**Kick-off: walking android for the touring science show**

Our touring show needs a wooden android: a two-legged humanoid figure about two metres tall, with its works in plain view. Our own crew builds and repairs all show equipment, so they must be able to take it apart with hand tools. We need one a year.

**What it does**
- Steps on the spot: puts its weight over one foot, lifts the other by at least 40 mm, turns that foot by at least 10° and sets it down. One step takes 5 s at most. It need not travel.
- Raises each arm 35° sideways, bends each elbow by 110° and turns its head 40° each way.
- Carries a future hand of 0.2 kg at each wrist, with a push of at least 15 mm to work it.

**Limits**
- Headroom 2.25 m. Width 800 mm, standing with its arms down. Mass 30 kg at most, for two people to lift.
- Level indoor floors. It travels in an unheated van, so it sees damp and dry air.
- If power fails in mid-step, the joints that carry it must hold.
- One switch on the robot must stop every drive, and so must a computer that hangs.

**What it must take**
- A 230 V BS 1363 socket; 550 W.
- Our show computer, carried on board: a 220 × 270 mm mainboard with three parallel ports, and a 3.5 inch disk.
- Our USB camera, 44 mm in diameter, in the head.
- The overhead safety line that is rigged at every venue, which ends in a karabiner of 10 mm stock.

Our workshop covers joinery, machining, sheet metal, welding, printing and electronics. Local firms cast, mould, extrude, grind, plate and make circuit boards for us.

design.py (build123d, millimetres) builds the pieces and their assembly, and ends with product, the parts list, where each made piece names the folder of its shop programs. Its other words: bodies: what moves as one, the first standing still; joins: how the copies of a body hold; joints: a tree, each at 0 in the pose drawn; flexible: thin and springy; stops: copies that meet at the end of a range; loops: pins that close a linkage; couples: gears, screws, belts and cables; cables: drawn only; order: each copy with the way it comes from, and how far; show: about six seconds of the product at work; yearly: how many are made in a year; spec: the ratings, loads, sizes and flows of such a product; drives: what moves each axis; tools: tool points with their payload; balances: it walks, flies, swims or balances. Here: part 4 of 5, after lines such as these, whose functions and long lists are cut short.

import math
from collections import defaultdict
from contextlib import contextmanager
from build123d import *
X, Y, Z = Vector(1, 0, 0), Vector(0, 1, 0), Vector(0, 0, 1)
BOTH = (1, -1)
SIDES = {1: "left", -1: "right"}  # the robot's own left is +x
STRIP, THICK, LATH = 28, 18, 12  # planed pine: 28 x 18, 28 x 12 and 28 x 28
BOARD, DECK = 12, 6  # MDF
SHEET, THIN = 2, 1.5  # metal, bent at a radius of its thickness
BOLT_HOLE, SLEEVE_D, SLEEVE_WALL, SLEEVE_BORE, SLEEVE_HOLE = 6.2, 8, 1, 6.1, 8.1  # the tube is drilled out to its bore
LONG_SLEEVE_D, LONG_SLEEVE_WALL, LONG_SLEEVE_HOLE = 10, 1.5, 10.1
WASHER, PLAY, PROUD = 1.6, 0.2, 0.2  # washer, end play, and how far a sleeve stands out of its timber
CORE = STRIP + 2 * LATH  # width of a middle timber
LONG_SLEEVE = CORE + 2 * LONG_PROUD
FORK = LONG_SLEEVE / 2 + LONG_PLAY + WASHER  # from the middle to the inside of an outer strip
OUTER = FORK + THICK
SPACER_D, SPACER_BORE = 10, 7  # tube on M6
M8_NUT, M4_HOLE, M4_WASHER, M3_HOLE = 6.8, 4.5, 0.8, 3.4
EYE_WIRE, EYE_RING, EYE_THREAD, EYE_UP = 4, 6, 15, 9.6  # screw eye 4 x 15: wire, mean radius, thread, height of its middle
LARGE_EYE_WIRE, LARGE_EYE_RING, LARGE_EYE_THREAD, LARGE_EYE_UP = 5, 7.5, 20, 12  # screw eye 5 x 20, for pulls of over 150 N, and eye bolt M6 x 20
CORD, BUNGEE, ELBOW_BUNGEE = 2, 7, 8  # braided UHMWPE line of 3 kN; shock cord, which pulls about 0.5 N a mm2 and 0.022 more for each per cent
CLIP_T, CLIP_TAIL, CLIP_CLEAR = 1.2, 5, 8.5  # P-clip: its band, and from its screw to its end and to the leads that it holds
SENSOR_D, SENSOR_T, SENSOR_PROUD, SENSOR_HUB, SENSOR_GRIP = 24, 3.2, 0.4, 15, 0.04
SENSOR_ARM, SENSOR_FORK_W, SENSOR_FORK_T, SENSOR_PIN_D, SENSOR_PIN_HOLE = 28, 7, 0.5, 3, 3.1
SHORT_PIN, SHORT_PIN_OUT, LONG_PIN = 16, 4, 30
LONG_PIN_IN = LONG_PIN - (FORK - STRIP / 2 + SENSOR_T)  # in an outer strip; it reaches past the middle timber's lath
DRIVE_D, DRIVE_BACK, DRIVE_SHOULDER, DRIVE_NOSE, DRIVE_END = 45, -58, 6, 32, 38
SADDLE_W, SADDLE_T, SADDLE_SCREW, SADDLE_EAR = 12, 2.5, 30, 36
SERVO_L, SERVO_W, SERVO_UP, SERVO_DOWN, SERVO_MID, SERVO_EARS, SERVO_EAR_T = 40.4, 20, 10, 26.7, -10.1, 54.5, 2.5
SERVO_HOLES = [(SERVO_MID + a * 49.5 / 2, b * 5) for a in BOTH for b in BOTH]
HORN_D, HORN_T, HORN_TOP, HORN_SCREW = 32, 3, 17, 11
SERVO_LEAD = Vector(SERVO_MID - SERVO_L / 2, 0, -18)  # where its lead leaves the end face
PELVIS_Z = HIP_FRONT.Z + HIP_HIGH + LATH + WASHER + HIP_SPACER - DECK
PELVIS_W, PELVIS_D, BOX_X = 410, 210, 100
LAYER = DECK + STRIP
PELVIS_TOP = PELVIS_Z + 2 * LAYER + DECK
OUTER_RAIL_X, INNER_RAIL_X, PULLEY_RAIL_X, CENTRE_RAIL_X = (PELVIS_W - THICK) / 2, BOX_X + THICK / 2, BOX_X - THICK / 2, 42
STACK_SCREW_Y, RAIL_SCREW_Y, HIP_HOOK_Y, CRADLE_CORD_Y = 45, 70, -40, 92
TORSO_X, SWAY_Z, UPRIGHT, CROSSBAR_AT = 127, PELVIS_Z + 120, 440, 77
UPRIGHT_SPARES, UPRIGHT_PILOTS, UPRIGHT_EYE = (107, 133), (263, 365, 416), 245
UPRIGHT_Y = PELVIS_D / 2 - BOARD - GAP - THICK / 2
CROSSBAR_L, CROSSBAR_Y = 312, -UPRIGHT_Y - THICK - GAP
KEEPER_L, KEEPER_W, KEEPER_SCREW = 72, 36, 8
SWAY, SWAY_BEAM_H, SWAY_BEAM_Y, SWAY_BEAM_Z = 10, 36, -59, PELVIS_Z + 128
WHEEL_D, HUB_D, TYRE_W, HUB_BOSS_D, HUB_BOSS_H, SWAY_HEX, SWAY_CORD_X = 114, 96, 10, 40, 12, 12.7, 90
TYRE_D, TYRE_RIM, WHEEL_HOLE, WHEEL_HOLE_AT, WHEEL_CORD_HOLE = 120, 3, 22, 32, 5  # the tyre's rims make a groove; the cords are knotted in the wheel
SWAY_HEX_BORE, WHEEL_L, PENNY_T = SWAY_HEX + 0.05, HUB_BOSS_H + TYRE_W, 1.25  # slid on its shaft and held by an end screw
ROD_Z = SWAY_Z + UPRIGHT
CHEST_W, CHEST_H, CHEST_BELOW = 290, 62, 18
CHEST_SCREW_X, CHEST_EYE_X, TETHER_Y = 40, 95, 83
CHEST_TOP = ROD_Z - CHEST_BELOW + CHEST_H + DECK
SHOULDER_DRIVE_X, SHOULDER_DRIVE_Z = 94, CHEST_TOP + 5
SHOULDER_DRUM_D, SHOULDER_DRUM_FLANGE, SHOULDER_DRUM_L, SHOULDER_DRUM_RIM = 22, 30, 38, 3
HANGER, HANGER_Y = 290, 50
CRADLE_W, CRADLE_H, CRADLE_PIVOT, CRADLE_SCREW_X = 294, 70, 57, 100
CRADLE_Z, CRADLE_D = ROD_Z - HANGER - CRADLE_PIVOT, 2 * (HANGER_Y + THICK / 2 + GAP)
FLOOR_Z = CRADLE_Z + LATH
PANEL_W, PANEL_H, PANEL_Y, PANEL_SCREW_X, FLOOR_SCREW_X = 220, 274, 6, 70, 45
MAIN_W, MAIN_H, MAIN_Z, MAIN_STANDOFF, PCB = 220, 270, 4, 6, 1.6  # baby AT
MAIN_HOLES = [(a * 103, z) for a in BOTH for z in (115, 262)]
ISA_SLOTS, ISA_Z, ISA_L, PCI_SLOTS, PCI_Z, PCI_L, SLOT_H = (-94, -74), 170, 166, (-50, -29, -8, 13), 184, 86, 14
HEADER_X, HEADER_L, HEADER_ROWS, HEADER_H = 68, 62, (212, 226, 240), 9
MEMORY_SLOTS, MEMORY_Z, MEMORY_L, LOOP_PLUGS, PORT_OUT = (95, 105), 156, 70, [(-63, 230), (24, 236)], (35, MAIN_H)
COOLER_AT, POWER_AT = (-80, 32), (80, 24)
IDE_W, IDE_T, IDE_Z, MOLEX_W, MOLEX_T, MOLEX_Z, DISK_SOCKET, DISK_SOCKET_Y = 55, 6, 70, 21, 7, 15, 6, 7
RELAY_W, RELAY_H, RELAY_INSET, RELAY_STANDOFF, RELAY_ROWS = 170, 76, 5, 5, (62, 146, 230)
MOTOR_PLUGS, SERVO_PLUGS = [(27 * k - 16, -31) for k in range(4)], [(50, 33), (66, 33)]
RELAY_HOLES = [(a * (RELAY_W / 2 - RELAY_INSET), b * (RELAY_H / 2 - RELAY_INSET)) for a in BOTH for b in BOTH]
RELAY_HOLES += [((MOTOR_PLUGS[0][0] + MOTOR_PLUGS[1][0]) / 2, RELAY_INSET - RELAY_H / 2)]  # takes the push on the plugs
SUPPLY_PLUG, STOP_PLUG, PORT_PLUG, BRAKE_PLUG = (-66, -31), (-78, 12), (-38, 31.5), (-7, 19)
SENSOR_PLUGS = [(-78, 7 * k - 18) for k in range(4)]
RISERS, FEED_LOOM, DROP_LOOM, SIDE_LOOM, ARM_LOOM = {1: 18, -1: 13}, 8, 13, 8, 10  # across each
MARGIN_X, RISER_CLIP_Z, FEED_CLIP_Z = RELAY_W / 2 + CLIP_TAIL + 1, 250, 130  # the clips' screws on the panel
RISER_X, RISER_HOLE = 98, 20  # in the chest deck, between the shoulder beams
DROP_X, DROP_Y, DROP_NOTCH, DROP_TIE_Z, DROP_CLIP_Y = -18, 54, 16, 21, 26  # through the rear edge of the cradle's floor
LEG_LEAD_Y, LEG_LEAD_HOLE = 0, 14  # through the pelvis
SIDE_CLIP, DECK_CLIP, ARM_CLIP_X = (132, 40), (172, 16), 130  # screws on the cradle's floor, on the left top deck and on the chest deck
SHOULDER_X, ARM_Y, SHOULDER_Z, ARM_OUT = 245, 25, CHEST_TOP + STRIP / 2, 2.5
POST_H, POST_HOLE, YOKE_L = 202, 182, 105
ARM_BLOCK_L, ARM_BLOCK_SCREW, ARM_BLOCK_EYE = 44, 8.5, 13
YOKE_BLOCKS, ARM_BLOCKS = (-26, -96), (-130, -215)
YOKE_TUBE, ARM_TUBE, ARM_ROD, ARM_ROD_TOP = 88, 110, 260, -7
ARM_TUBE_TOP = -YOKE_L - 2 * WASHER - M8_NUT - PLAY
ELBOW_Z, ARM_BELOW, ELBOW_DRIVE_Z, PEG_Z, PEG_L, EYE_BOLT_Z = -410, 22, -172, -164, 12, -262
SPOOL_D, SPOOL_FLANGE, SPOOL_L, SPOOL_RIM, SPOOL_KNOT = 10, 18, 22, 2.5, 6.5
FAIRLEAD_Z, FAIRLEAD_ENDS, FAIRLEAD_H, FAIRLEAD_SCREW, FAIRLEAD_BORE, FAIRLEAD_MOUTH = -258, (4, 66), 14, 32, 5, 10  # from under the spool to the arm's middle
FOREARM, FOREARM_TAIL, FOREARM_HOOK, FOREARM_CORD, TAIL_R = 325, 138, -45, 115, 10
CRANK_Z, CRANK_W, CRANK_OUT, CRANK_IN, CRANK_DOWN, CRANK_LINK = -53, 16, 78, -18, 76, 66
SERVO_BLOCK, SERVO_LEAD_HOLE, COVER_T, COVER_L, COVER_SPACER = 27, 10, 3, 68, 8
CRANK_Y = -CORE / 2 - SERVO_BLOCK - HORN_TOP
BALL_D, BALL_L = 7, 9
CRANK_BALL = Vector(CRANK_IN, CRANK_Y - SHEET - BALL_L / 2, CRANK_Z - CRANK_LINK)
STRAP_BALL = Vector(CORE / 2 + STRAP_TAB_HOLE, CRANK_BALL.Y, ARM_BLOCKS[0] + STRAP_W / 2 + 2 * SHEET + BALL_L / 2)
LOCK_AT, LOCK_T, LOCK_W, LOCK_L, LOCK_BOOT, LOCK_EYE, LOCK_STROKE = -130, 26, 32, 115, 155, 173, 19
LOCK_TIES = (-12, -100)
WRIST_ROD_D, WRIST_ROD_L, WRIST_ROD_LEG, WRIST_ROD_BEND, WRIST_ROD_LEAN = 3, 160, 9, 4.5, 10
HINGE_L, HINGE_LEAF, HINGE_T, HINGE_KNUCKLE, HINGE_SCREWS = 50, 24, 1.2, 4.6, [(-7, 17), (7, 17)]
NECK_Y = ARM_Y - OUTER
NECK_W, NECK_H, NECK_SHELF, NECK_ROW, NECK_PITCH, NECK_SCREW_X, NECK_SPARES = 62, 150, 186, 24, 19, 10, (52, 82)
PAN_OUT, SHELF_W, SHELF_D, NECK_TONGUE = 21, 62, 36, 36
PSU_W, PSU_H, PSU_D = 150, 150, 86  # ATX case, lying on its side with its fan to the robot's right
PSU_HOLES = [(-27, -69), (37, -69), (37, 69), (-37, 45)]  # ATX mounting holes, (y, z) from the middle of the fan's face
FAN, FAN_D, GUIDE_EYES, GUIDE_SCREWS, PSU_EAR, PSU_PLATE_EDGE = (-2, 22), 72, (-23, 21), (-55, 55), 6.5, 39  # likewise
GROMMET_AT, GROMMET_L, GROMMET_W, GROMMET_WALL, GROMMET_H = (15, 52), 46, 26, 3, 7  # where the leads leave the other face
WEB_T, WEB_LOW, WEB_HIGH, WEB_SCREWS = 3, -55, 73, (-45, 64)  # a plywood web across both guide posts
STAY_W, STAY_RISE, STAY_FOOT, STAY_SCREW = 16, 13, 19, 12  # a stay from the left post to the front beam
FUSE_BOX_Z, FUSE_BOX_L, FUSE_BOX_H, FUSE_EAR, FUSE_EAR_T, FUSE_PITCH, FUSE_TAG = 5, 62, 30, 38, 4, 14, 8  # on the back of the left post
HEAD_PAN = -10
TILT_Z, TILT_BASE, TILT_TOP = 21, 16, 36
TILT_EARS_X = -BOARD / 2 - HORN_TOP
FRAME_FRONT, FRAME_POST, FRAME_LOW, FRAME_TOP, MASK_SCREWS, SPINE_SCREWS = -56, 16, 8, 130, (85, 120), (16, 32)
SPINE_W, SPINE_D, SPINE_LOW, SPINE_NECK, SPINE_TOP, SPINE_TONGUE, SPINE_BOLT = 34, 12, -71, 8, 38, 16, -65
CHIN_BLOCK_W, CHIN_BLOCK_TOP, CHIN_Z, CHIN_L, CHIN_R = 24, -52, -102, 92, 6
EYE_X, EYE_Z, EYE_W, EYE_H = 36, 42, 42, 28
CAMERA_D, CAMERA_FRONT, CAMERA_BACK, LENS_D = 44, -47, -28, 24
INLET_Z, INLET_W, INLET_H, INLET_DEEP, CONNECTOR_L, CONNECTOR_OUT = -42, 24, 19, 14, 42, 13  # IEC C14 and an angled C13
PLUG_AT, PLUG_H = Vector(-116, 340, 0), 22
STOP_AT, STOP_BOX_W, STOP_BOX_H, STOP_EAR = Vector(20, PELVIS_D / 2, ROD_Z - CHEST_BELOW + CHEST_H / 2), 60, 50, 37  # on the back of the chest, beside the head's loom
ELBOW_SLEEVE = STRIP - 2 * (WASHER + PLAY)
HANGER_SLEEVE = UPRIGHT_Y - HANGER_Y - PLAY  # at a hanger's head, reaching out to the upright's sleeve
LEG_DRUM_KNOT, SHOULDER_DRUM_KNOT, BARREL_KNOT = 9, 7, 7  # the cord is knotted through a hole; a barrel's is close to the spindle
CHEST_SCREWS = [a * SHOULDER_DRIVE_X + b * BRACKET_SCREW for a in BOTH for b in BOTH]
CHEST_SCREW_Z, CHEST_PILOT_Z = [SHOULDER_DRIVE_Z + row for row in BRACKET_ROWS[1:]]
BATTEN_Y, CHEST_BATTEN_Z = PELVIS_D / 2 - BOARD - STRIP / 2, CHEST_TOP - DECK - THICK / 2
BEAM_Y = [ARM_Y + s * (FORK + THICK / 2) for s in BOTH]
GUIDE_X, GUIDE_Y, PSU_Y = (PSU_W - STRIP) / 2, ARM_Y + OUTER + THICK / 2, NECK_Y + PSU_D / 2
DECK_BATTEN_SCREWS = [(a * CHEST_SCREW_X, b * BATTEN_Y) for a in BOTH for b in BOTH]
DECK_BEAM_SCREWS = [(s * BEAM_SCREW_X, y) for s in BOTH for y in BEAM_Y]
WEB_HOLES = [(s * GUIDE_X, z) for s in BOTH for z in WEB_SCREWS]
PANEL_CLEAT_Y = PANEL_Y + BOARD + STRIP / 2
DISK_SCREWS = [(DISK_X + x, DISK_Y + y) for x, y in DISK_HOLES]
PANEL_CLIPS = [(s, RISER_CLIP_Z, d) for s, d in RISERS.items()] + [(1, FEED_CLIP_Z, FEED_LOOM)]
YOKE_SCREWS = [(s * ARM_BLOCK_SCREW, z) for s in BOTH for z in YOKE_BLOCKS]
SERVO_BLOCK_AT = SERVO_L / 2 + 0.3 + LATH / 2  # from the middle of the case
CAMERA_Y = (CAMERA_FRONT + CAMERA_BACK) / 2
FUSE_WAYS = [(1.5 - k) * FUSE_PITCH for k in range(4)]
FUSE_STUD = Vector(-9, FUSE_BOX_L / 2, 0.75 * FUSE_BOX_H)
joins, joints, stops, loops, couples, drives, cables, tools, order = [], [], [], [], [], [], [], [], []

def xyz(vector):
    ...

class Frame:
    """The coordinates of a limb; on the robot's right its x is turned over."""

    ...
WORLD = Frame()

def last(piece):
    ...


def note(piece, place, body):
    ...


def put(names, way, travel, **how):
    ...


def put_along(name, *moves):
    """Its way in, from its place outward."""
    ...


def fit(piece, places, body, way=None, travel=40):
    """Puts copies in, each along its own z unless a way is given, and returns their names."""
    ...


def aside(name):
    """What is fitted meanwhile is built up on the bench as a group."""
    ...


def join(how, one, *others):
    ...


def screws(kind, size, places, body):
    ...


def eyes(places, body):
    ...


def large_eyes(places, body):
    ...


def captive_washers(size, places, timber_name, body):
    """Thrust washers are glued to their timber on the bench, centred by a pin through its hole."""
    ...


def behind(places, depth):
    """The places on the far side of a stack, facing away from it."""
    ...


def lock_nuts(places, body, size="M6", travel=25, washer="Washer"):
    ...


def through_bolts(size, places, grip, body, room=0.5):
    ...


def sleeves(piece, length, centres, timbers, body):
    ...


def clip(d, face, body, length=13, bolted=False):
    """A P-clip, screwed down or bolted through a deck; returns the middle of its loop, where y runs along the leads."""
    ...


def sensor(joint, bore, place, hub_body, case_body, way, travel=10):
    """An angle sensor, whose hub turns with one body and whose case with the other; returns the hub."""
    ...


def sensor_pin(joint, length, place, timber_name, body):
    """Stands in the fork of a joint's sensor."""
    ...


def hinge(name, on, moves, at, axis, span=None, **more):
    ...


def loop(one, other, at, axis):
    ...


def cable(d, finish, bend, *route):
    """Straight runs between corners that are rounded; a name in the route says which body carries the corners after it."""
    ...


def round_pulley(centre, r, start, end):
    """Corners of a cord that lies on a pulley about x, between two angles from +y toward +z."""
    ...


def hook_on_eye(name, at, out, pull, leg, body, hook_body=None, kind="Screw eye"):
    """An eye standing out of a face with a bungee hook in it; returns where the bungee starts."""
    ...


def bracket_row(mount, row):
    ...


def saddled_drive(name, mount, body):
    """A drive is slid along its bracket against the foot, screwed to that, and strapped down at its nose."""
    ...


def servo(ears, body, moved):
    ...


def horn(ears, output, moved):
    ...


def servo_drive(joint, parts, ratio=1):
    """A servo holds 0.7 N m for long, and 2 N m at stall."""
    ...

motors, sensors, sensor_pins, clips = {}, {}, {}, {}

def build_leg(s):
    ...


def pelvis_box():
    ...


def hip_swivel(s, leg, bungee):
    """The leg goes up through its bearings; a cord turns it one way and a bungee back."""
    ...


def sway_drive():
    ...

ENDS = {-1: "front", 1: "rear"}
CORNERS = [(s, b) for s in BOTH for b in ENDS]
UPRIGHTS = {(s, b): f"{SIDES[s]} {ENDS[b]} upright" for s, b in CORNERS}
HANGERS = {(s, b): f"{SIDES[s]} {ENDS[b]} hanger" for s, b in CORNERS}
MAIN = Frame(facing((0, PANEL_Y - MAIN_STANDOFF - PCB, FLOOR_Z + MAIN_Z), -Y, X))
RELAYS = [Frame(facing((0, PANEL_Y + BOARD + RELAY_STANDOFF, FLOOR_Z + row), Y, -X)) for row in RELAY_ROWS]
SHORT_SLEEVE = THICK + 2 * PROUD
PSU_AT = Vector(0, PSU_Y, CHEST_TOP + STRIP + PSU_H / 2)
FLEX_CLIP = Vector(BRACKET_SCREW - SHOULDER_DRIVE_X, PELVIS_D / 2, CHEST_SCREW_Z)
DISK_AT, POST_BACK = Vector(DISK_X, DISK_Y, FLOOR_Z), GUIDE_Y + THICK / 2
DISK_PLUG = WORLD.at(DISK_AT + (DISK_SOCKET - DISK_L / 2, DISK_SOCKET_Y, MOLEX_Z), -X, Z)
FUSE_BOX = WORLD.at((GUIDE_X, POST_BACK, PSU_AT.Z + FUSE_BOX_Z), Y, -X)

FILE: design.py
def sleeved_strip(piece, at, x, heights, body, outward=None, sensed=False):
    """A hanger's head takes a longer sleeve, which stands out one way; so does the foot of the upright that turns the sway's sensor."""
    with aside(body) as group:
        strip = fit(piece, WORLD.at(at, Z, x), body)
        sleeves("Short sleeve", SHORT_SLEEVE, [WORLD.at(Vector(at) + Z * z, Y) for z in heights], [strip], body)
        if outward:
            sleeves("Hanger sleeve", HANGER_SLEEVE, [WORLD.at(Vector(at) + outward * (HANGER_SLEEVE - SHORT_SLEEVE) / 2, outward)], [strip], body)
        if sensed:
            sleeves("Elbow sleeve", ELBOW_SLEEVE, [WORLD.at(Vector(at) - Y * (ELBOW_SLEEVE - SHORT_SLEEVE) / 2, -Y)], [strip], body)
            join("press", sensor("sway", SLEEVE_D, WORLD.at(Vector(at) - Y * (THICK / 2 + SENSOR_T), Y, -Z), body, "pelvis", -Y), last("Elbow sleeve"))
    return group


def board_pivot(face, size, board, strip, body):
    """A bolt through a board, a washer, a sleeved strip, a washer and a lock nut."""
    screws("Roofing bolt", size, [face], body)
    fit("Washer M6", behind([face], board), body)
    if strip:
        put([strip], -Plane(face).z_dir, 34)
    lock_nuts(behind([face], board + WASHER + 2 * PLAY + SHORT_SLEEVE), body, travel=14)


def computer(body):
    fit("Computer panel", WORLD.at((0, PANEL_Y, FLOOR_Z), -Y, X), body)
    screws("Wood screw", "4x30", [WORLD.at((s * PANEL_SCREW_X, PANEL_Y, FLOOR_Z + THICK / 2), -Y) for s in BOTH], body)
    fit("Spacer 6", [MAIN.at((*p, -PCB - MAIN_STANDOFF)) for p in MAIN_HOLES], body)
    parts = {"Mainboard": [(0, 0)], "ISA slot": [(x, ISA_Z) for x in ISA_SLOTS], "PCI slot": [(x, PCI_Z) for x in PCI_SLOTS],
             "Expansion card": [(x, PCI_Z) for x in PCI_SLOTS[::3]], "Pin header": [(HEADER_X, z) for z in HEADER_ROWS],
             "Disk ribbon": [(HEADER_X, HEADER_ROWS[0])], "Chip": [(-40, 112), (-40, 250), (-9, 254), (80, 258), (-6, 84)], "Processor cooler": [COOLER_AT],
             "Memory slot": [(x, MEMORY_Z) for x in MEMORY_SLOTS], "Lead plug": LOOP_PLUGS, "Port plug": [PORT_OUT], "Power header": [POWER_AT],
             "Capacitor": [(-96, 72), (-84, 76), (-72, 76), (-60, 76), (-48, 82), (-60, 96), (24, 124), (0, 126), (-66, 260), (-80, 262)]}
    put([note(piece, MAIN.at((*p, 0), Z, X), body) for piece, spots in parts.items() for p in spots], -Y, 40)
    screws("Tapping screw", "2.9x16", [MAIN.at((*p, 0)) for p in MAIN_HOLES], body)
    with aside("disk") as group:
        disk = note("Disk body", Pos(DISK_AT), body)
        put([disk, note("Disk lid", Pos(DISK_AT), body)], -Y, 40)
    put_along(group, X * (DISK_SOCKET + 2), -Y * 40)  # pushed onto the ribbon's plug
    fit("Disk screw", [WORLD.at((*p, CRADLE_Z), -Z) for p in DISK_SCREWS], body, travel=20)
    join("press", fit("Disk power plug", DISK_PLUG, body, travel=DISK_SOCKET + 4), disk)  # held by its contacts
    for s, z, d in PANEL_CLIPS:
        clips[s, z] = clip(d, WORLD.at((s * MARGIN_X, PANEL_Y + BOARD, FLOOR_Z + z), Y, X * s), body)
    for f in RELAYS:
        fit("Spacer 5", [f.at((*p, -RELAY_STANDOFF)) for p in RELAY_HOLES], body)
        fit("Relay board", f.at((0, 0, 0), Z, X), body)
        screws("Tapping screw", "2.9x13", [f.at((*p, PCB)) for p in RELAY_HOLES], body)


def build_cradle():
    body, outside = "cradle", CRADLE_D / 2 + DECK
    hangers = {(s, b): sleeved_strip("Hanger", (s * TORSO_X, b * HANGER_Y, ROD_Z), X, (-HANGER,), name, Y * b) for (s, b), name in HANGERS.items()}
    for b, end in ENDS.items():
        with aside(f"{end} cradle board"):
            fit(f"{end.capitalize()} cradle board", WORLD.at((0, b * CRADLE_D / 2, CRADLE_Z), Y * b, -X * b), body)
            for s in BOTH:
                board_pivot(WORLD.at((s * TORSO_X, b * outside, ROD_Z - HANGER), Y * b), "M6x40", DECK, hangers[s, b], body)
    with aside(body) as group:
        fit("Cradle floor", Pos(0, 0, CRADLE_Z + LATH / 2), body)
        fit("Panel cleat", Pos(0, PANEL_CLEAT_Y, FLOOR_Z + THICK / 2), body)
        screws("Wood screw", "4x25", [WORLD.at((s * FLOOR_SCREW_X, PANEL_CLEAT_Y, CRADLE_Z), -Z) for s in BOTH], body)
        computer(body)
        clips["floor"] = clip(SIDE_LOOM, WORLD.at((*SIDE_CLIP, FLOOR_Z), Z, Y), body)
        for b, end in ENDS.items():
            put([f"@{end} cradle board"], Y * b, 60)
            screws("Wood screw", "3x25", [WORLD.at((s * CRADLE_SCREW_X, b * outside, CRADLE_Z + LATH / 2), Y * b) for s in BOTH], body)
        eyes(WORLD.at((0, outside, CRADLE_Z + LATH / 2), Y, X), body)
        tie = note("Loom tie", Pos(DROP_X, CRADLE_D / 2, CRADLE_Z + DROP_TIE_Z), body)
        put([tie], Y, 40, in_place="tied")
        join("tie", tie, last("Rear cradle board"))
    return group


SHOULDER_MOUNTS = {s: WORLD.at((s * SHOULDER_DRIVE_X, -PELVIS_D / 2, SHOULDER_DRIVE_Z), -Y, Z) for s in BOTH}

def build_chest():
    """The two rods go through uprights and hangers, the boards are slid on their ends, and the deck is set on the boards."""
    body = "chest"
    screws("Threaded rod", "M6x235", [WORLD.at((s * TORSO_X, 235 / 2, ROD_Z), Y) for s in BOTH], body)
    for b, end in ENDS.items():
        with aside(f"{end} chest board") as group:
            board = fit("Chest board", WORLD.at((0, b * PELVIS_D / 2, ROD_Z), -Y * b, X * b), body)
            join("glue", board, fit("Chest batten", WORLD.at((0, b * BATTEN_Y, CHEST_BATTEN_Z), Z, -X * b), body, -Y * b))
            captive_washers("M6", [WORLD.at((s * TORSO_X, b * (PELVIS_D / 2 - BOARD), ROD_Z), -Y * b) for s in BOTH], board, body)
            if b > 0:
                fit("Flex clip", WORLD.at(FLEX_CLIP, Y, -X), body)
                screws("Tapping screw", "3.5x25", [WORLD.at((x, PELVIS_D / 2 + 2 * CLIP_T * (x == FLEX_CLIP.X), CHEST_SCREW_Z), Y) for x in CHEST_SCREWS], body)
                eyes([WORLD.at((s * CHEST_EYE_X, BATTEN_Y, CHEST_BATTEN_Z - THICK / 2), -Z, X) for s in BOTH], body)
            else:
                for mount in SHOULDER_MOUNTS.values():
                    fit("Drive bracket", mount, body)
                    screws("Tapping screw", "3.5x25", bracket_row(mount, 1), body)
                    screws("Tapping screw", "3.5x13", bracket_row(mount, 2), body)
        put([group], Y * b, 50)
        lock_nuts([WORLD.at((s * TORSO_X, b * PELVIS_D / 2, ROD_Z), Y * b) for s in BOTH], body)
    with aside("chest deck") as group:
        fit("Chest deck", Pos(0, 0, CHEST_TOP - DECK), body)
        beams = fit("Shoulder beam", [Pos(0, y, SHOULDER_Z) for y in BEAM_Y], body)
        screws("Wood screw", "4x25", [WORLD.at((*p, CHEST_TOP - DECK), -Z) for p in DECK_BEAM_SCREWS], body)
        for b, beam in zip(BOTH, beams):
            captive_washers("M8", [WORLD.at((s * SHOULDER_X, ARM_Y + b * FORK, SHOULDER_Z), -Y * b) for s in BOTH], beam, body)
        for s, side in SIDES.items():
            sensor_pin(f"{side} shoulder", LONG_PIN, WORLD.at((s * (SHOULDER_X - SENSOR_ARM), ARM_Y - FORK - LONG_PIN_IN, SHOULDER_Z), Y), beams[1], body)
        posts = fit("Guide post", [Pos(s * GUIDE_X, GUIDE_Y, PSU_AT.Z) for s in BOTH], body, Y)
        join("glue", beams[0], *posts)
        screws("Wood screw", "4x30", [WORLD.at((s * GUIDE_X, POST_BACK, SHOULDER_Z), Y) for s in BOTH], body)
        web = WORLD.at((0, GUIDE_Y - THICK / 2, PSU_AT.Z), -Y, X)
        join("glue", fit("Post web", web, body), *posts)
        screws("Tapping screw", "2.9x13", [web * Pos(*p, WEB_T) for p in WEB_HOLES], body)
    put([group], Z, 60)
    screws("Wood screw", "4x20", [Pos(*p, CHEST_TOP) for p in DECK_BATTEN_SCREWS], body)
    for s, side in SIDES.items():
        clips[side] = clip(ARM_LOOM, WORLD.at((s * ARM_CLIP_X, BATTEN_Y, CHEST_TOP), Z, Y), body, 19)
    # the overhead tether's ring is bolted through the rear batten, whose board hangs on the two rods
    under = WORLD.at((0, TETHER_Y, CHEST_BATTEN_Z - THICK / 2), -Z)
    for piece, z in (("Large washer M6", 0), ("Tether bolt M6x35", WASHER)):
        put_along(note(piece, under * Pos(0, 0, z), body), -Z * 85, Y * 60)
    fit("Tether ring", Pos(0, TETHER_Y, CHEST_TOP), body)
    for s, mount in SHOULDER_MOUNTS.items():
        drive, ears = saddled_drive(f"{SIDES[s]} shoulder", mount, body)
        through_bolts("M4x10", ears, SHEET + SADDLE_T, body)
        drive.wheel("Shoulder drum", drive.bit("Drum shank"))
        motors[f"{SIDES[s]} shoulder"] = drive


def raise_uprights():
    for (s, b), name in UPRIGHTS.items():
        sensed = s > 0 and b > 0
        strip = sleeved_strip("Upright", (s * TORSO_X, b * UPRIGHT_Y, SWAY_Z), X * s, (0, CROSSBAR_AT, UPRIGHT)[sensed:], name, sensed=sensed)
        put([strip], Z, 60)
        face = WORLD.at((s * TORSO_X, b * PELVIS_D / 2, SWAY_Z), Y * b)
        screws("Roofing bolt", "M6x50" if sensed else "M6x45", [face], "pelvis")
        lock_nuts(behind([face], BOARD + WASHER + 2 * PLAY + (ELBOW_SLEEVE if sensed else SHORT_SLEEVE)), "pelvis", travel=16)
    eyes(WORLD.at((TORSO_X + STRIP / 2, -UPRIGHT_Y, SWAY_Z + UPRIGHT_EYE), X, Y), UPRIGHTS[1, -1])  # a spare
    eyes([WORLD.at((s * CENTRE_RAIL_X, CRADLE_CORD_Y, PELVIS_Z + LAYER + DECK), Z, X) for s in BOTH], "pelvis")


def build_torso(drive):
    height = SWAY_Z + CROSSBAR_AT
    with aside("crossbar") as group:
        fit("Crossbar", Pos(0, CROSSBAR_Y, height), "crossbar")
        fit("Wheel keeper", Pos(0, CROSSBAR_Y + (KEEPER_W - THICK) / 2, height + (STRIP + LATH) / 2), "crossbar")
        screws("Wood screw", "3x25", [Pos(s * KEEPER_SCREW, CROSSBAR_Y, height + STRIP / 2 + LATH) for s in BOTH], "crossbar")
        bolts = [WORLD.at((s * TORSO_X, CROSSBAR_Y - THICK / 2, height), -Y) for s in BOTH]
        screws("Roofing bolt", "M6x50", bolts, "crossbar")
        fit("Washer M6", behind(bolts, THICK), "crossbar")
    put([group], -Y, 60)
    lock_nuts(behind(bolts, THICK + WASHER + 2 * PLAY + SHORT_SLEEVE), "crossbar", travel=14)
    put([build_cradle()], Z, 400)
    build_chest()

    for (s, b), name in UPRIGHTS.items():
        first = (s, b) == CORNERS[0]
        hinge("torso sway" if first else f"{name} foot", "pelvis", name, (s * TORSO_X, b * UPRIGHT_Y, SWAY_Z), Y, (-SWAY, SWAY) if first else None)
        for link, body, z in (("chest", "chest", ROD_Z), ("crossbar", "crossbar", height))[:1 + (b < 0)]:
            if first:
                hinge(f"{link} pivot", name, body, (s * TORSO_X, b * UPRIGHT_Y, z), Y)
            else:
                loop(name, body, (s * TORSO_X, b * UPRIGHT_Y, z), Y)
    for (s, b), name in HANGERS.items():
        first = (s, b) == CORNERS[0]
        hinge(f"{name} head", "chest", name, (s * TORSO_X, b * HANGER_Y, ROD_Z), -Y)
        if first:
            hinge("cradle swing", name, "cradle", (s * TORSO_X, b * HANGER_Y, ROD_Z - HANGER), Y)
        else:
            loop(name, "cradle", (s * TORSO_X, b * HANGER_Y, ROD_Z - HANGER), Y)
    # Two cords are knotted inside the wheel; each lies half a turn in the tyre's groove and is tied through the far end of the crossbar
    radius = (WHEEL_D + CORD) / 2
    ratio = round(CROSSBAR_AT / radius, 2)
    drive.moves("torso sway", ratio, ratio, cord_on="crossbar pivot")  # which turns back as far as the torso leans
    corners, back = 6, CROSSBAR_Y + (THICK + CORD) / 2
    for s in BOTH:
        hub = drive.point(DRIVE_END + 1 + WHEEL_L - TYRE_W / 2 + s * CORD / 2)
        wrap = [hub + Y.rotate(Axis.Z, s * 180 * (k + 0.5) / corners) * radius / math.cos(math.pi / 2 / corners) for k in range(corners)]
        top = height + (STRIP + CORD) / 2
        cable(CORD, "white plastic", 14, drive.rotor, hub + Y * WHEEL_HOLE_AT, hub + Y * radius, *wrap, "crossbar", (s * (SWAY_CORD_X - 16), back + CORD, hub.Z),
              (s * SWAY_CORD_X, back, top), (s * SWAY_CORD_X, CROSSBAR_Y, top), (s * SWAY_CORD_X, CROSSBAR_Y, height - STRIP / 2))
    # Two cords from the pelvis, through eyes under the chest, swing the cradle 0.6 of the lean further out
    couples.append({"follows": "cradle swing", "drive": "chest pivot", "ratio": -0.6, "cable": True})
    guide = CHEST_BATTEN_Z - THICK / 2 - EYE_UP - EYE_RING + (EYE_WIRE + CORD) / 2
    for s in BOTH:
        cable(CORD, "white plastic", 3, "pelvis", (s * CENTRE_RAIL_X, CRADLE_CORD_Y, PELVIS_Z + LAYER + DECK + EYE_UP),
              "chest", (s * CHEST_EYE_X, BATTEN_Y + EYE_WIRE, guide), (s * CHEST_EYE_X, BATTEN_Y - EYE_WIRE, guide),
              "cradle", (0, CRADLE_D / 2 + DECK + EYE_UP, CRADLE_Z + LATH / 2))


# ---------------------------------------------------------------- Arms

ARMS = {s: Frame(Pos(s * SHOULDER_X, ARM_Y, SHOULDER_Z) * Rot(0, -s * ARM_OUT, 0), s) for s in BOTH}
LOCK_TOP, LOCK_X = ELBOW_Z + LOCK_AT, (THICK + LOCK_T) / 2


def build_yoke(s, body):
    f, side = ARMS[s], SIDES[s]
    post = fit("Shoulder post", f.at((0, (STRIP + LATH) / 2, 0), Z, X * s), body, Y)
    blocks = fit("Arm block", [f.at((0, 0, z), Z, X) for z in YOKE_BLOCKS], body, -Y)
    lath = fit("Yoke lath", f.at((0, -(STRIP + LATH) / 2, 0), Z, -X * s), body, -Y)
    screws("Wood screw", "3x25", [f.at((x, b * CORE / 2, z), Y * b) for b in BOTH for x, z in YOKE_SCREWS], body)
    sleeves("Yoke tube", YOKE_TUBE, [f.at((0, 0, YOKE_TUBE / 2 - YOKE_L), -Z)], blocks, body)
    screws("Threaded rod", "M8x260", f.at((0, 0, ARM_ROD_TOP - ARM_ROD), -Z), body)
    for z, way, travel in ((YOKE_TUBE - YOKE_L, Z, 12), (-YOKE_L, -Z, 170)):
        fit("Washer M8", f.at((0, 0, z), way), body, travel=travel)
        fit("Nut M8", f.at(Z * z + way * WASHER, way), body, travel=travel)
    ears = f.at((0, -CORE / 2 - SERVO_BLOCK, CRANK_Z), -Y, Z)
    parts = servo(ears, body, f"{side} crank")
    for k in BOTH:  # slid under the servo's ears, the lower one along its lead
        join("glue", fit("Servo block", f.at((0, -CORE / 2 - SERVO_BLOCK, CRANK_Z + SERVO_MID + k * SERVO_BLOCK_AT), Z * k, X * k * s), body), lath)
    hub = sensor(f"{side} shoulder", LONG_SLEEVE_D, WORLD.at(f.point((0, SENSOR_T - STRIP / 2, 0)), -Y, -X * s), body, "chest", f.way(Z), 30)
    sleeves("Long sleeve", LONG_SLEEVE, [f.at((0, 0, 0), Y)], [post], body)
    join("press", hub, last("Long sleeve"))
    fit("Spacer 8", [ears * Pos(*p, SERVO_EAR_T) for p in SERVO_HOLES], body)
    fit("Servo cover", ears * Pos(0, 0, SERVO_EAR_T + COVER_SPACER), body)
    screws("Wood screw", "3x50", [ears * Pos(*p, SERVO_EAR_T + COVER_SPACER + COVER_T) for p in SERVO_HOLES], body)
    horn(ears, parts[1], f"{side} crank")
    fit("Bell crank", f.at((0, CRANK_Y - SHEET / 2, CRANK_Z), -Y * s, X), f"{side} crank", -Y)
    screws("Machine screw", "M3x5", [f.at((k * HORN_SCREW, CRANK_Y - SHEET, CRANK_Z), -Y) for k in BOTH], f"{side} crank")
    return parts


def build_upper_arm(s, body):
    f, side = ARMS[s], SIDES[s]
    lath_x = (STRIP + LATH) / 2
    for k, name in ((-1, "inner"), (1, "outer")):
        with aside(f"{side} {name} lath"):
            lath = fit("Upper arm lath", f.at((k * lath_x, 0, 0), Z, X * s), body)
            captive_washers("M6", [f.at((k * STRIP / 2, 0, ELBOW_Z), -X * k)], lath, body)
            if k < 0:
                sensor_pin(f"{side} elbow", SHORT_PIN, f.at((SHORT_PIN_OUT - STRIP / 2, 0, ELBOW_Z + SENSOR_ARM), -X), lath, body)
            else:
                screws("Roofing bolt", "M6x40", f.at((STRIP / 2, 0, PEG_Z), -X), body)
                fit("Bungee peg", f.at((CORE / 2, 0, PEG_Z), X), body)
                lock_nuts([f.at((CORE / 2 + PEG_L, 0, PEG_Z), X)], body, washer="Large washer")
    put([f"@{side} inner lath"], f.way(-X), 40)
    blocks = fit("Arm block", [f.at((0, 0, z), Z, Y) for z in ARM_BLOCKS], body, f.way(X))
    put([f"@{side} outer lath"], f.way(X), 40)
    fit(f"{side.capitalize()} arm strap", f.at((CORE / 2, 0, ARM_BLOCKS[0]), X, Y * s), body)
    screws("Tapping screw", "2.9x25", [f.at((k * (CORE / 2 + SHEET * (k > 0 and z == ARM_BLOCKS[0])), b * ARM_BLOCK_SCREW, z), X * k)
                                       for k in BOTH for b in BOTH for z in ARM_BLOCKS], body)
    sleeves("Arm tube", ARM_TUBE, [f.at((0, 0, ARM_TUBE_TOP - ARM_TUBE / 2))], blocks, body)
    fit("Elbow fairlead", f.at((0, (STRIP + BOARD) / 2, FAIRLEAD_Z), Y, X), body)
    screws("Tapping screw", "3.5x32", [f.at((lath_x, STRIP / 2 + BOARD, FAIRLEAD_Z + k * FAIRLEAD_SCREW), Y) for k in BOTH], body)
    mount = f.at((lath_x, STRIP / 2, ELBOW_DRIVE_Z), Y, X)
    fit("Drive bracket", mount, body)
    screws("Tapping screw", "3.5x19", bracket_row(mount, 2), body)
    drive, ears = saddled_drive(f"{side} elbow", mount, body)
    screws("Tapping screw", "3.5x25", ears, body)
    drive.wheel("Elbow spool", drive.bit("Winch barrel"))
    return drive


def build_forearm(s, body):
    f, side = ARMS[s], SIDES[s]
    strip = fit("Forearm", f.at((0, 0, ELBOW_Z), Z, X * s), body)
    sleeves("Elbow sleeve", ELBOW_SLEEVE, [f.at((0, 0, ELBOW_Z), X)], [strip], body)
    join("press", sensor(f"{side} elbow", SLEEVE_D, f.at((-THICK / 2, 0, ELBOW_Z), -X, Z), body, f"{side} upper arm", f.way(-X)), last("Elbow sleeve"))
    large_eyes(f.at((0, STRIP / 2, ELBOW_Z + FOREARM_CORD), Y, Z), body)
    start = hook_on_eye(f"{side} elbow hook", f.point((0, -STRIP / 2, ELBOW_Z + FOREARM_HOOK)), -Y, f.way(Z), f.way(-X), body, f"{side} hook")
    pin = Vector(-THICK / 2 - HINGE_KNUCKLE / 2 + 0.1, 0, ELBOW_Z - FOREARM - HINGE_KNUCKLE / 2)
    wrist = fit("Wrist hinge", f.at(pin, Z, X), body, f.way(-Z - X))
    screws("Tapping screw", "2.9x13", [f.at((-THICK / 2 - HINGE_T, y, pin.Z + z), -X) for y, z in HINGE_SCREWS], body)
    place = f.at((LOCK_X, 0, LOCK_TOP), Z, X * s)
    case, plunger = note("Lock actuator case", place, body), note("Lock actuator plunger", place, f"{side} wrist")
    put([case, plunger], f.way(X), 40)
    for z in LOCK_TIES:
        tie = note("Wrist tie", f.at((0, 0, LOCK_TOP + z), Z, X), body)
        put([tie], -Y, 40, in_place="tied")
        join("tie", tie, case, strip)
    rod_place = f.at((LOCK_X, 0, LOCK_TOP - LOCK_EYE), Z.rotate(Axis.Y, WRIST_ROD_LEAN), X.rotate(Axis.Y, WRIST_ROD_LEAN) * s)
    push_rod = fit("Wrist rod", rod_place, f"{side} wrist", -Y, 20)
    join("press", push_rod, plunger)
    join("clamp", fit("Push on fix", f.at((LOCK_X, 4, LOCK_TOP - LOCK_EYE), Y), f"{side} wrist", travel=8), push_rod)
    joints.append({"name": f"{side} wrist push", "type": "slide", "on": body, "moves": f"{side} wrist", "at": xyz(rod_place.position),
                   "axis": xyz(f.way(-Z)), "range": [0, LOCK_STROKE]})
    drives.append({"joint": f"{side} wrist push", "by": [case, plunger], "rated": 25, "peak": 35, "speed": 80})
    tools.append({"on": wrist, "at": xyz(f.point(pin)), "payload_kg": 0.2})
    hinge(f"{side} hook", body, f"{side} hook", f.point((0, -STRIP / 2 - EYE_UP, ELBOW_Z + FOREARM_HOOK)), f.way(X * s), slack=True)
    return start


def build_arm(s):
    f, side = ARMS[s], SIDES[s]
    yoke, upper, fore, crank, link = [f"{side} {part}" for part in ("yoke", "upper arm", "forearm", "crank", "link")]
    with aside(fore) as forearm:
        bungee = build_forearm(s, fore)
    with aside(upper) as upper_arm:
        drive = build_upper_arm(s, upper)
    with aside(link) as ball_link:
        along = (STRAP_BALL - CRANK_BALL).normalized()
        put([note("Ball link", f.at(CRANK_BALL, along.cross(Y), along), link), note("Link ball", f.at(CRANK_BALL, Y), crank),
             note("Link ball", f.at(STRAP_BALL), upper)], -Y, 10)
    with aside(f"{side} arm") as arm:
        parts = build_yoke(s, yoke)
        fit("Washer M8", f.at((0, 0, -YOKE_L - WASHER - M8_NUT), -Z), yoke, travel=160)
        put([upper_arm], f.way(-Z), 160)
        lock_nuts([f.at((0, 0, ARM_TUBE_TOP - ARM_TUBE), -Z)], yoke, "M8", 45)
        # the elbow's bungee goes over the peg and is hooked in an eye below it, which is screwed into a nut held between the laths
        for piece, x in (("Washer M6", STRIP / 2), ("Nut M6", STRIP / 2 - WASHER)):
            fit(piece, f.at((x, 0, EYE_BOLT_Z), -X), upper, -Y)
        bungee_end = hook_on_eye(f"{side} arm hook", f.point((CORE / 2, 0, EYE_BOLT_Z)), f.way(X), f.way(Z), Y, upper, kind="Eye bolt")
        put([ball_link], -Y, 30)
        through_bolts("M3x16", [f.at(CRANK_BALL - Y * BALL_L / 2, -Y)], BALL_L + SHEET, crank)
        through_bolts("M3x16", [f.at(STRAP_BALL + Z * BALL_L / 2)], BALL_L + SHEET, upper)
        put([forearm], f.way(-Z), 160)
        bolt = [f.at((CORE / 2, 0, ELBOW_Z), X)]
        screws("Roofing bolt", "M6x65", bolt, upper)
        lock_nuts(behind(bolt, CORE), upper)
    put([arm], X * s, 120)
    fit("Pivot tube", f.at((0, OUTER, 0), -Y), "chest", travel=2 * OUTER + 5)
    bolt = [f.at((0, -OUTER, 0), -Y)]
    screws("Roofing bolt", "M6x110", bolt, "chest")
    lock_nuts(behind(bolt, 2 * OUTER), "chest")

    hinge(f"{side} shoulder", "chest", yoke, f.point((0, 0, 0)), -Y * s, (0, 40))
    hinge(f"{side} arm turn", yoke, upper, f.point((0, 0, ARM_TUBE_TOP)), f.way(Z) * s, (-20, 20))
    hinge(crank, yoke, crank, f.point((0, CRANK_Y, CRANK_Z)), -Y * s)
    joints.append({"name": link, "type": "ball", "on": crank, "moves": link, "at": xyz(f.point(CRANK_BALL)), "axis": xyz(f.way(along))})
    loops.append({"between": [link, upper], "type": "ball", "at": xyz(f.point(STRAP_BALL))})
    hinge(f"{side} elbow", upper, fore, f.point((0, 0, ELBOW_Z)), f.way(-X * s), (0, 125))
    servo_drive(f"{side} arm turn", parts, -CRANK_BALL.Y / CRANK_LINK)
    drive.moves(f"{side} elbow", 18.8, 7.2, 0.75)
    motors[f"{side} elbow"] = drive
    shoulder = motors[f"{side} shoulder"]
    shoulder.moves(f"{side} shoulder", 14, 9.7, 0.6)

    low, high = [Vector(s * (PSU_W / 2 + EYE_UP + 2), GUIDE_Y, PSU_AT.Z + z) for z in GUIDE_EYES]
    cable(CORD, "white plastic", 4, *shoulder.knot(X * s, DRIVE_END + SHOULDER_DRUM_L / 2, SHOULDER_DRUM_KNOT, SHOULDER_DRUM_D / 2 + 1),
          low + Y * EYE_WIRE, high + Y * EYE_WIRE, high - Y * EYE_WIRE,
          yoke, f.point((-STRIP / 2, CORE / 2 + CORD, POST_HOLE)), f.point((0, CORE / 2 + CORD, POST_HOLE)), f.point((0, STRIP / 2, POST_HOLE)))
    # the fairlead's mouth lies 86 under the middle of the spool, so the cord leaves within 6 degrees of square
    bore_y, (inner, outer) = (STRIP + BOARD) / 2, FAIRLEAD_ENDS
    # with the arm straight it runs free from the fairlead to the eye; from 12 degrees of bend on it lies in the tail's groove
    cable(CORD, "white plastic", 4, drive.rotor, drive.point(DRIVE_END + SPOOL_L + CORD, SPOOL_KNOT), drive.point(DRIVE_END + SPOOL_L / 2, SPOOL_KNOT),
          upper, f.point((outer + CORD, bore_y, FAIRLEAD_Z)), f.point((inner - CORD, bore_y, FAIRLEAD_Z)), fore, f.point((0, STRIP / 2 + LARGE_EYE_UP, ELBOW_Z + FOREARM_CORD)))
    # 165 long when free, hook to hook: stretched 74 per cent with the arm straight and 20 at full bend.
    # It gives 3 N m at a right angle and 1.2 at full bend, where weight and payload need 1.1 and 0.9.
    over = round_pulley(Vector((CORE + PEG_L) / 2, 0, PEG_Z), (SPACER_D + ELBOW_BUNGEE) / 2, 170, 0)
    cable(ELBOW_BUNGEE, "#5e562e plastic", 25, f"{side} hook", bungee, upper, f.point((CORE / 2 + 2, -STRIP / 2 - ELBOW_BUNGEE, ARM_BLOCKS[1] - 20)),
          *[f.point(p) for p in over], bungee_end)


# ---------------------------------------------------------------- Neck and head

PAN_AT = Vector(0, NECK_Y - PAN_OUT, CHEST_TOP + NECK_SHELF)
HEAD = Frame(Pos(PAN_AT + Z * HORN_TOP) * Rot(0, 0, HEAD_PAN))


def bolted_servo(name, ears, body, horn_body, turn=0):
    parts = servo(ears, body, horn_body)
    through_bolts("M3x8", [ears * Pos(*p, SERVO_EAR_T) for p in SERVO_HOLES], SERVO_EAR_T + SHEET, body)
    horn(ears * Rot(0, 0, turn), parts[1], horn_body)
    servo_drive(name, parts)


def build_head():
    f = HEAD
    with aside("neck") as neck:
        fit("Neck plate", WORLD.at((0, NECK_Y, CHEST_TOP), -Y, X), "chest")
        bolted_servo("head pan", WORLD.at(PAN_AT, Z, -X), "chest", "neck", HEAD_PAN)
        fit("Tilt bracket", f.at((0, 0, 0), Z, X), "neck")
        screws("Machine screw", "M3x5", [f.at((s * HORN_SCREW, 0, SHEET)) for s in BOTH], "neck")
        bolted_servo("head tilt", f.at((TILT_EARS_X, 0, TILT_Z), X, -Y), "neck", "head")
    with aside("head") as head:
        fit("Head frame", f.at((0, 0, 0), X, Y), "head")
        back = f.at((-EYE_X, CAMERA_BACK, EYE_Z), -Y, X)
        deep = CAMERA_BACK - CAMERA_FRONT
        put([note(piece, back * Pos(0, 0, z), "head") for piece, z in (("Webcam", 0), ("Webcam focus ring", deep), ("Webcam lens", deep + 8))], f.way(-X), 30)
        screws("Machine screw", "M4x20", f.at((BOARD / 2, CAMERA_Y, EYE_Z), X), "head")
        fit("Head spine", f.at((0, FRAME_FRONT, 0), -Y, X), "head")
        screws("Tapping screw", "2.9x13", [f.at((0, FRAME_FRONT - THIN, z), -Y) for z in SPINE_SCREWS], "head")
        block = fit("Chin block", f.at((0, FRAME_FRONT + LATH / 2, 0), Z, X), "head", f.way(Y))
        screws("Tapping screw", "2.9x13", f.at((0, FRAME_FRONT - THIN, SPINE_BOLT), -Y), "head")
        join("glue", fit("Chin bar", f.at((0, FRAME_FRONT - THICK / 2, CHIN_Z), Z, X), "head", f.way(-Y)), block)
        screws("Wood screw", "3x25", f.at((0, FRAME_FRONT + LATH, CHIN_Z), Y), "head")
    put([note("Power supply", Pos(PSU_AT), "chest"), note("Supply grommet", WORLD.at(PSU_AT + (PSU_W / 2, *GROMMET_AT), X, Y), "chest")], Z, 40)
    side = -PSU_W / 2 - THIN
    fit("Supply plate", WORLD.at(PSU_AT + X * side, X, Y), "chest", -X)
    fit("Supply screw", [WORLD.at(PSU_AT + (side, *p), -X) for p in PSU_HOLES[:3]], "chest", travel=10)
    screws("Tapping screw", "3.5x16", [WORLD.at((side, GUIDE_Y, PSU_AT.Z + z), -X) for z in GUIDE_SCREWS], "chest")
    fit("Post stay", WORLD.at(PSU_AT + X * PSU_W / 2, X, Y), "chest")
    screws("Tapping screw", "3.5x16", [WORLD.at((-side, GUIDE_Y, PSU_AT.Z + GUIDE_SCREWS[1]), X), Pos(PSU_W / 2 + STAY_SCREW, BEAM_Y[1], CHEST_TOP + STRIP + THIN)], "chest")
    eyes([WORLD.at((s * PSU_W / 2, GUIDE_Y, PSU_AT.Z + z), X * s, Z) for s in BOTH for z in GUIDE_EYES], "chest")
    put([neck], -Y, 60)
    screws("Tapping screw", "3.5x16", [WORLD.at((s * NECK_SCREW_X, NECK_Y - SHEET, SHOULDER_Z), -Y) for s in BOTH], "chest")
    put_along(head, f.way(X) * 2, f.way(-Y) * 120)
    screws("Machine screw", "M3x16", [f.at((BOARD / 2, s * HORN_SCREW, TILT_Z), X) for s in BOTH], "head")
    fit("Mask", f.at((0, 0, 0), Z, X), "head", f.way(-Y), 90)
    screws("Tapping screw", "2.9x25", [f.at((0, FRAME_FRONT + FRAME_POST, z), Y) for z in MASK_SCREWS], "head")
    hinge("head pan", "chest", "neck", PAN_AT, Z, (-45 - HEAD_PAN, 45 - HEAD_PAN))
    hinge("head tilt", "neck", "head", f.point((0, 0, TILT_Z)), f.way(-X), (-15, 15))


INLET_AT = PSU_AT + (-PSU_W / 2, 0, INLET_Z)


def connect_up():
    join("press", fit("Mains connector", WORLD.at(INLET_AT, -X, Y), "chest"), "Power supply-1")  # plugged in, and held by its contacts
    fit("Fuse box", FUSE_BOX, "chest")
    screws("Tapping screw", "3.5x16", [FUSE_BOX * Pos(0, s * FUSE_EAR, FUSE_EAR_T) for s in BOTH], "chest")
    clips["head"] = clip(ARM_LOOM, WORLD.at((-GUIDE_X, POST_BACK, PSU_AT.Z + FUSE_BOX_Z - FUSE_EAR), Y, X), "chest", 16)
    for joint, pin in sensor_pins.items():
        join("clamp", sensors[joint][0], pin)
    fit("Mains plug", Pos(PLUG_AT), "pelvis", Y)
    button = WORLD.at(STOP_AT, Y, -X)
    put([note("Stop box", button, "chest"), note("Stop button", button, "chest")], Y, 40)
    screws("Tapping screw", "3.5x16", [button * Pos(s * STOP_EAR, 0, FUSE_EAR_T) for s in BOTH], "chest")


# ---------------------------------------------------------------- The whole robot

legs = {s: build_leg(s) for s in BOTH}
bungees = pelvis_box()
raise_uprights()
for s in BOTH:
    hip_swivel(s, legs[s], bungees[s])
build_torso(sway_drive())
for s in BOTH:
    build_arm(s)
build_head()
connect_up()

# ---------------------------------------------------------------- Leads

LEAD, SIGNAL, WIRE, FEED, MAIN_FEED, PORT_LEAD = 4, 3, 2.4, 3.6, 5, 5
RED, ORANGE, YELLOW, BLACK, GREY, PALE = "#b8352a plastic", "#d9822b plastic", "#d8c23a plastic", "black plastic", "#62666c plastic", "#b4b2aa plastic"
BACK = PELVIS_D / 2 + 14  # behind the robot
BEHIND_BEAM = ARM_Y + OUTER + 14
PSU_OUT = PSU_AT + (PSU_W / 2, 0, GROMMET_AT[1])
BOARD_TOP, BEAM_TOP, MIDDLE_TOP = FLOOR_Z + PANEL_H, CHEST_TOP + STRIP, PELVIS_Z + LAYER + DECK
OVER_PARTS = PANEL_Y + BOARD + RELAY_STANDOFF + 28  # leads lie in layers from here, over the relay boards' parts and ahead of the rear uprights


class Loom:
    """Leads laced side by side along one way, in rings from the outside in."""

    def __init__(self, d, rings, *route):
        self.route = route
        self.free = [Vector((d / 2 - (k + 0.5) * LEAD) * (count > 1), 0).rotate(Axis.Z, 360 * n / count) for k, count in enumerate(rings) for n in range(count)]

    def lay(self, corners=None):
        """The route of one more lead, as far as a number of corners."""
        points = [Vector(item) for item in self.route if not isinstance(item, str)]
        ways = [(b - a).normalized() for a, b in zip(points, points[1:])]
        aside_by, laid = Plane((0, 0, 0), z_dir=ways[0]).from_local_coords(self.free.pop(0)), []
        for point, before, after in zip(points, ways[:1] + ways, ways + ways[-1:]):
            mitre = before + after
            aside_by -= before * aside_by.dot(mitre) / before.dot(mitre)
            laid.append(point + aside_by)
            aside_by -= after * aside_by.dot(after)
        route, laid = [], laid[:corners]
        for item in self.route:
            route += [item if isinstance(item, str) else laid.pop(0)] if laid else []
        return route


def through(name, way, reach=14):
    """Two corners on a line through a clip."""
    place = Plane(clips[name])
    along = place.y_dir * math.copysign(reach, place.y_dir.dot(way))
    return place.origin - along, place.origin + along


def plug(board, at, rise=0):
    return RELAYS[board].point((*at, PCB + rise))


def from_plug(board, at, layer):
    start = plug(board, at)
    return ["cradle", start, Vector(start.X, OVER_PARTS + layer * LEAD, start.Z)]


def to_margin(board, at, layer, s):
    """From a plug across its board, and in to the panel's margin ahead of the hanger."""
    z = FLOOR_Z + (FEED_CLIP_Z - 52, RISER_CLIP_Z - 72, RISER_CLIP_Z - 46)[board]
    start = from_plug(board, at, layer)
    across = [(s * (MARGIN_X - 12), start[-1].Y, z)] * (s * start[-1].X < MARGIN_X - 30)
    return [*start, *across, (s * (MARGIN_X + layer - 2), PANEL_CLEAT_Y, z + 12)]


def sensor_lead(joint, toward, out=10):
    """The end of a lead, at the rim of a sensor's case."""
    _, body, place = sensors[joint]
    middle = (place * Pos(0, 0, SENSOR_T / 2)).position
    return [body, middle + toward * (SENSOR_D / 2 + out), middle + toward * SENSOR_D / 2]


# Up to the chest: each riser bows forward, for the 30 that the cradle swings under the chest
risers = {}
for s, d in RISERS.items():
    low, high = through((s, RISER_CLIP_Z), Z, 18)
    risers[s] = Loom(d, (11, 4) if s > 0 else (7, 1), "cradle", low, high, "chest", (s * (RISER_X + 2), ARM_Y - 16, ROD_Z - 12), (s * RISER_X, ARM_Y, CHEST_TOP - 24),
                     (s * RISER_X, ARM_Y, CHEST_TOP + 12))
feeds = Loom(FEED_LOOM, (3,), *through((1, FEED_CLIP_Z), Z, 26))

for board in range(3):  # each board's own feed, from its fuse, and return, from the supply; and its stop relay's coil
    def up_the_left(at, layer):
        return [*to_margin(board, at, layer, 1), *(feeds.lay() if board == 0 else []), *risers[1].lay()]

    tag, x = Frame(FUSE_BOX).point((-STRIP / 2 - FUSE_TAG, FUSE_WAYS[3 - board], FUSE_TAG)), PSU_W / 2 + 19 + board * FEED
    cable(FEED, RED, 12, *up_the_left((SUPPLY_PLUG[0] - FEED, SUPPLY_PLUG[1]), 1), (x - 10, ARM_Y + 16, BEAM_TOP + 16), (x - 6, tag.Y + 4, BEAM_TOP + 16), (x + 2, tag.Y, tag.Z), tag)
    out = PSU_OUT + (0, 14 + board * FEED, -FEED)
    cable(FEED, BLACK, 12, *up_the_left((SUPPLY_PLUG[0] + FEED, SUPPLY_PLUG[1]), 2), (RISER_X + 6, out.Y, BEAM_TOP + 26), (RISER_X + 6, out.Y, out.Z), out)
    cable(WIRE, YELLOW, 10, *up_the_left(STOP_PLUG, 0), (RISER_X + 20, ARM_Y + board, CHEST_TOP + 18), (CHEST_W / 2 - 8, ARM_Y + board, CHEST_TOP + 6))
stud, out = Frame(FUSE_BOX).point(FUSE_STUD + Y * FUSE_TAG), PSU_OUT + (0, 28, 4)
cable(MAIN_FEED, YELLOW, 16, "chest", out, out + X * 18, (out.X + 18, stud.Y, out.Z + 6), (stud.X, stud.Y, out.Z + 10), stud)

for s in BOTH:
    side, f, board = SIDES[s], ARMS[s], 1 if s > 0 else 2
    shoulder, elbow = motors[f"{side} shoulder"], motors[f"{side} elbow"]
    cable(LEAD, GREY, 14, *to_margin(board, MOTOR_PLUGS[0], 0, s), *risers[s].lay(2), (s * MARGIN_X, ARM_Y, BOARD_TOP + 14), (s * SHOULDER_DRIVE_X, 0, BOARD_TOP + 22), "chest",
          (s * (SHOULDER_DRIVE_X - 16), -HANGER_Y, ROD_Z - 42), *shoulder.tail(26))
    arm = Loom(ARM_LOOM, (4,), (s * (RISER_X + 4), ARM_Y + 16, BEAM_TOP + 8), (s * (RISER_X + 6), BEHIND_BEAM, BEAM_TOP + 8), *through(side, X * s, 16),
               (s * (CHEST_W / 2 + 30), BEHIND_BEAM + 4, SHOULDER_Z), (s * (SHOULDER_X - 4), BEHIND_BEAM + 4, SHOULDER_Z), f"{side} yoke", f.point((0, 62, YOKE_BLOCKS[0] - 14)))

    def to_the_arm(at, layer):
        return [*to_margin(board, at, layer, s), *risers[s].lay(), *arm.lay()]

    cable(LEAD, GREY, 14, *to_the_arm(MOTOR_PLUGS[1], 1), f"{side} upper arm", f.point((-16, 54, ARM_BLOCKS[0])), f.point((-52, 44, ARM_BLOCKS[0] - 16)), *elbow.tail(14))
    cable(LEAD, GREY, 18, *to_the_arm(MOTOR_PLUGS[3], 2), f"{side} upper arm", f.point((-6, 70, ARM_BLOCKS[0])),
          f.point((-16, 70, ARM_BLOCKS[1])), f.point((-20, 22, ARM_BLOCKS[1] - 70)), f.point((-20, 22, ELBOW_Z + 20)), f"{side} forearm", f.point((-4, 34, ELBOW_Z - 50)),
          f.point((0, 22, LOCK_TOP + 10)), f.point((4, 56, LOCK_TOP - 70)), f.point((46, 60, LOCK_TOP - 118)), f.point((72, 20, LOCK_TOP - 50)),
          f.point((52, 4, LOCK_TOP + 22)), f.point((LOCK_X + 2, 0, LOCK_TOP + 24)), f.point((LOCK_X, 0, LOCK_TOP)))
    inlet = Vector(0, -CORE / 2 - SERVO_BLOCK - SERVO_LEAD.Z, CRANK_Z + SERVO_LEAD.X)
    cable(LEAD, "#8a7a3a plastic", 10, *to_the_arm(SERVO_PLUGS[0], 3), f.point((-28, 30, CRANK_Z + SERVO_MID)), f.point((-28, inlet.Y, inlet.Z - 26)), f.point(inlet - Z * 26), f.point(inlet))
    cable(SIGNAL, GREY, 12, *to_the_arm(SENSOR_PLUGS[1], 3), f"{side} upper arm", f.point((-10, 70, ARM_BLOCKS[0])), f.point((-20, 70, ARM_BLOCKS[1])),
          f.point((-16, 19, ARM_BLOCKS[1] - 70)), f.point((-14, 19, ELBOW_Z + 40)), *sensor_lead(f"{side} elbow", f.way(Y + Z).normalized(), 12))
    cable(SIGNAL, GREY, 10, *to_margin(board, SENSOR_PLUGS[0], 2, s), *risers[s].lay(), (s * (RISER_X + 20), ARM_Y - 8, CHEST_TOP + 20),
          *sensor_lead(f"{side} shoulder", (Z - X * s * 1.5).normalized(), 12))

# To the head: back under the middle of the chest, between the cords, and up the right guide post
low, high = through("head", Z, 30)
neck = Loom(ARM_LOOM, (3,), "chest", (-GUIDE_X + 22, BACK - 6, ROD_Z - 34), (-GUIDE_X + 20, BACK - 6, CHEST_TOP + 10), low, high, (-30, POST_BACK + 4, PSU_AT.Z + PSU_H / 2 + 10))
for board, end in ((1, [(50, -42, PSU_AT.Z + 84), PAN_AT + (50, 0, SERVO_LEAD.Z), PAN_AT + (-SERVO_LEAD.X, 0, SERVO_LEAD.Z)]),
                   (2, ["neck", HEAD.point((-42, 62, TILT_Z)), HEAD.point((-42, -SERVO_LEAD.X, TILT_Z))])):
    cable(LEAD, BLACK, 14, *to_margin(board, SERVO_PLUGS[1], 0, -1), *risers[-1].lay(2), (-MARGIN_X, ARM_Y + 2, BOARD_TOP + 12 + 5 * board), (-40, OVER_PARTS - 14, BOARD_TOP + 12 + 5 * board),
          *neck.lay(), *end)
cable(LEAD, GREY, 14, "cradle", MAIN.point((-24, MAIN_H - 6, 0)), MAIN.point((-24, MAIN_H - 6, 16)), (-30, -16, BOARD_TOP + 24), *neck.lay(),
      "head", HEAD.point((-EYE_X + 12, 30, EYE_Z + 28)), HEAD.point((-EYE_X + 8, -8, EYE_Z + 12)), HEAD.point((-EYE_X + 8, CAMERA_BACK, EYE_Z + 12)))

# Down to the pelvis: each loom hangs in a bow that is longer than the way between its grips when the cradle has moved 107
drop = Loom(DROP_LOOM, (7, 1), "cradle", (DROP_X, DROP_Y, FLOOR_Z + 22), (DROP_X, DROP_Y, CRADLE_Z - 16), (DROP_X - 46, DROP_Y, CRADLE_Z - 50),
            "pelvis", (DROP_X - 38, DROP_Y, SWAY_Z - 6), (DROP_X, DROP_Y + 4, PELVIS_TOP + 4), (DROP_X, DROP_Y + 4, clips["drop"].position.Z), through("drop", -Y, 8)[1])
side_drop = Loom(SIDE_LOOM, (3,), (PANEL_W / 2 - 20, DROP_Y, FLOOR_Z + 8), *through("floor", X, 20), (CRADLE_W / 2 + 24, DROP_Y - 6, CRADLE_Z - 14),
                 "pelvis", (PELVIS_W / 2 - 10, 0, SWAY_BEAM_Z + 20), (PELVIS_W / 2 - 14, DROP_Y, SWAY_Z - 10), (clips["deck"].position.X, DROP_Y, clips["deck"].position.Z), through("deck", -Y)[1])


def down_the_middle(board, at, layer):
    start = from_plug(board, at, layer)
    return [*start, *[(DROP_X + 12 * (start[-1].X > DROP_X), start[-1].Y, FLOOR_Z + 46)] * (start[-1].Z > FLOOR_Z + 50), *drop.lay()]


through_pelvis = Loom(ARM_LOOM, (4,), (DROP_X, LEG_LEAD_Y, MIDDLE_TOP + 8), (DROP_X, LEG_LEAD_Y, PELVIS_Z - 14), (DROP_X, BACK, PELVIS_Z - 26))
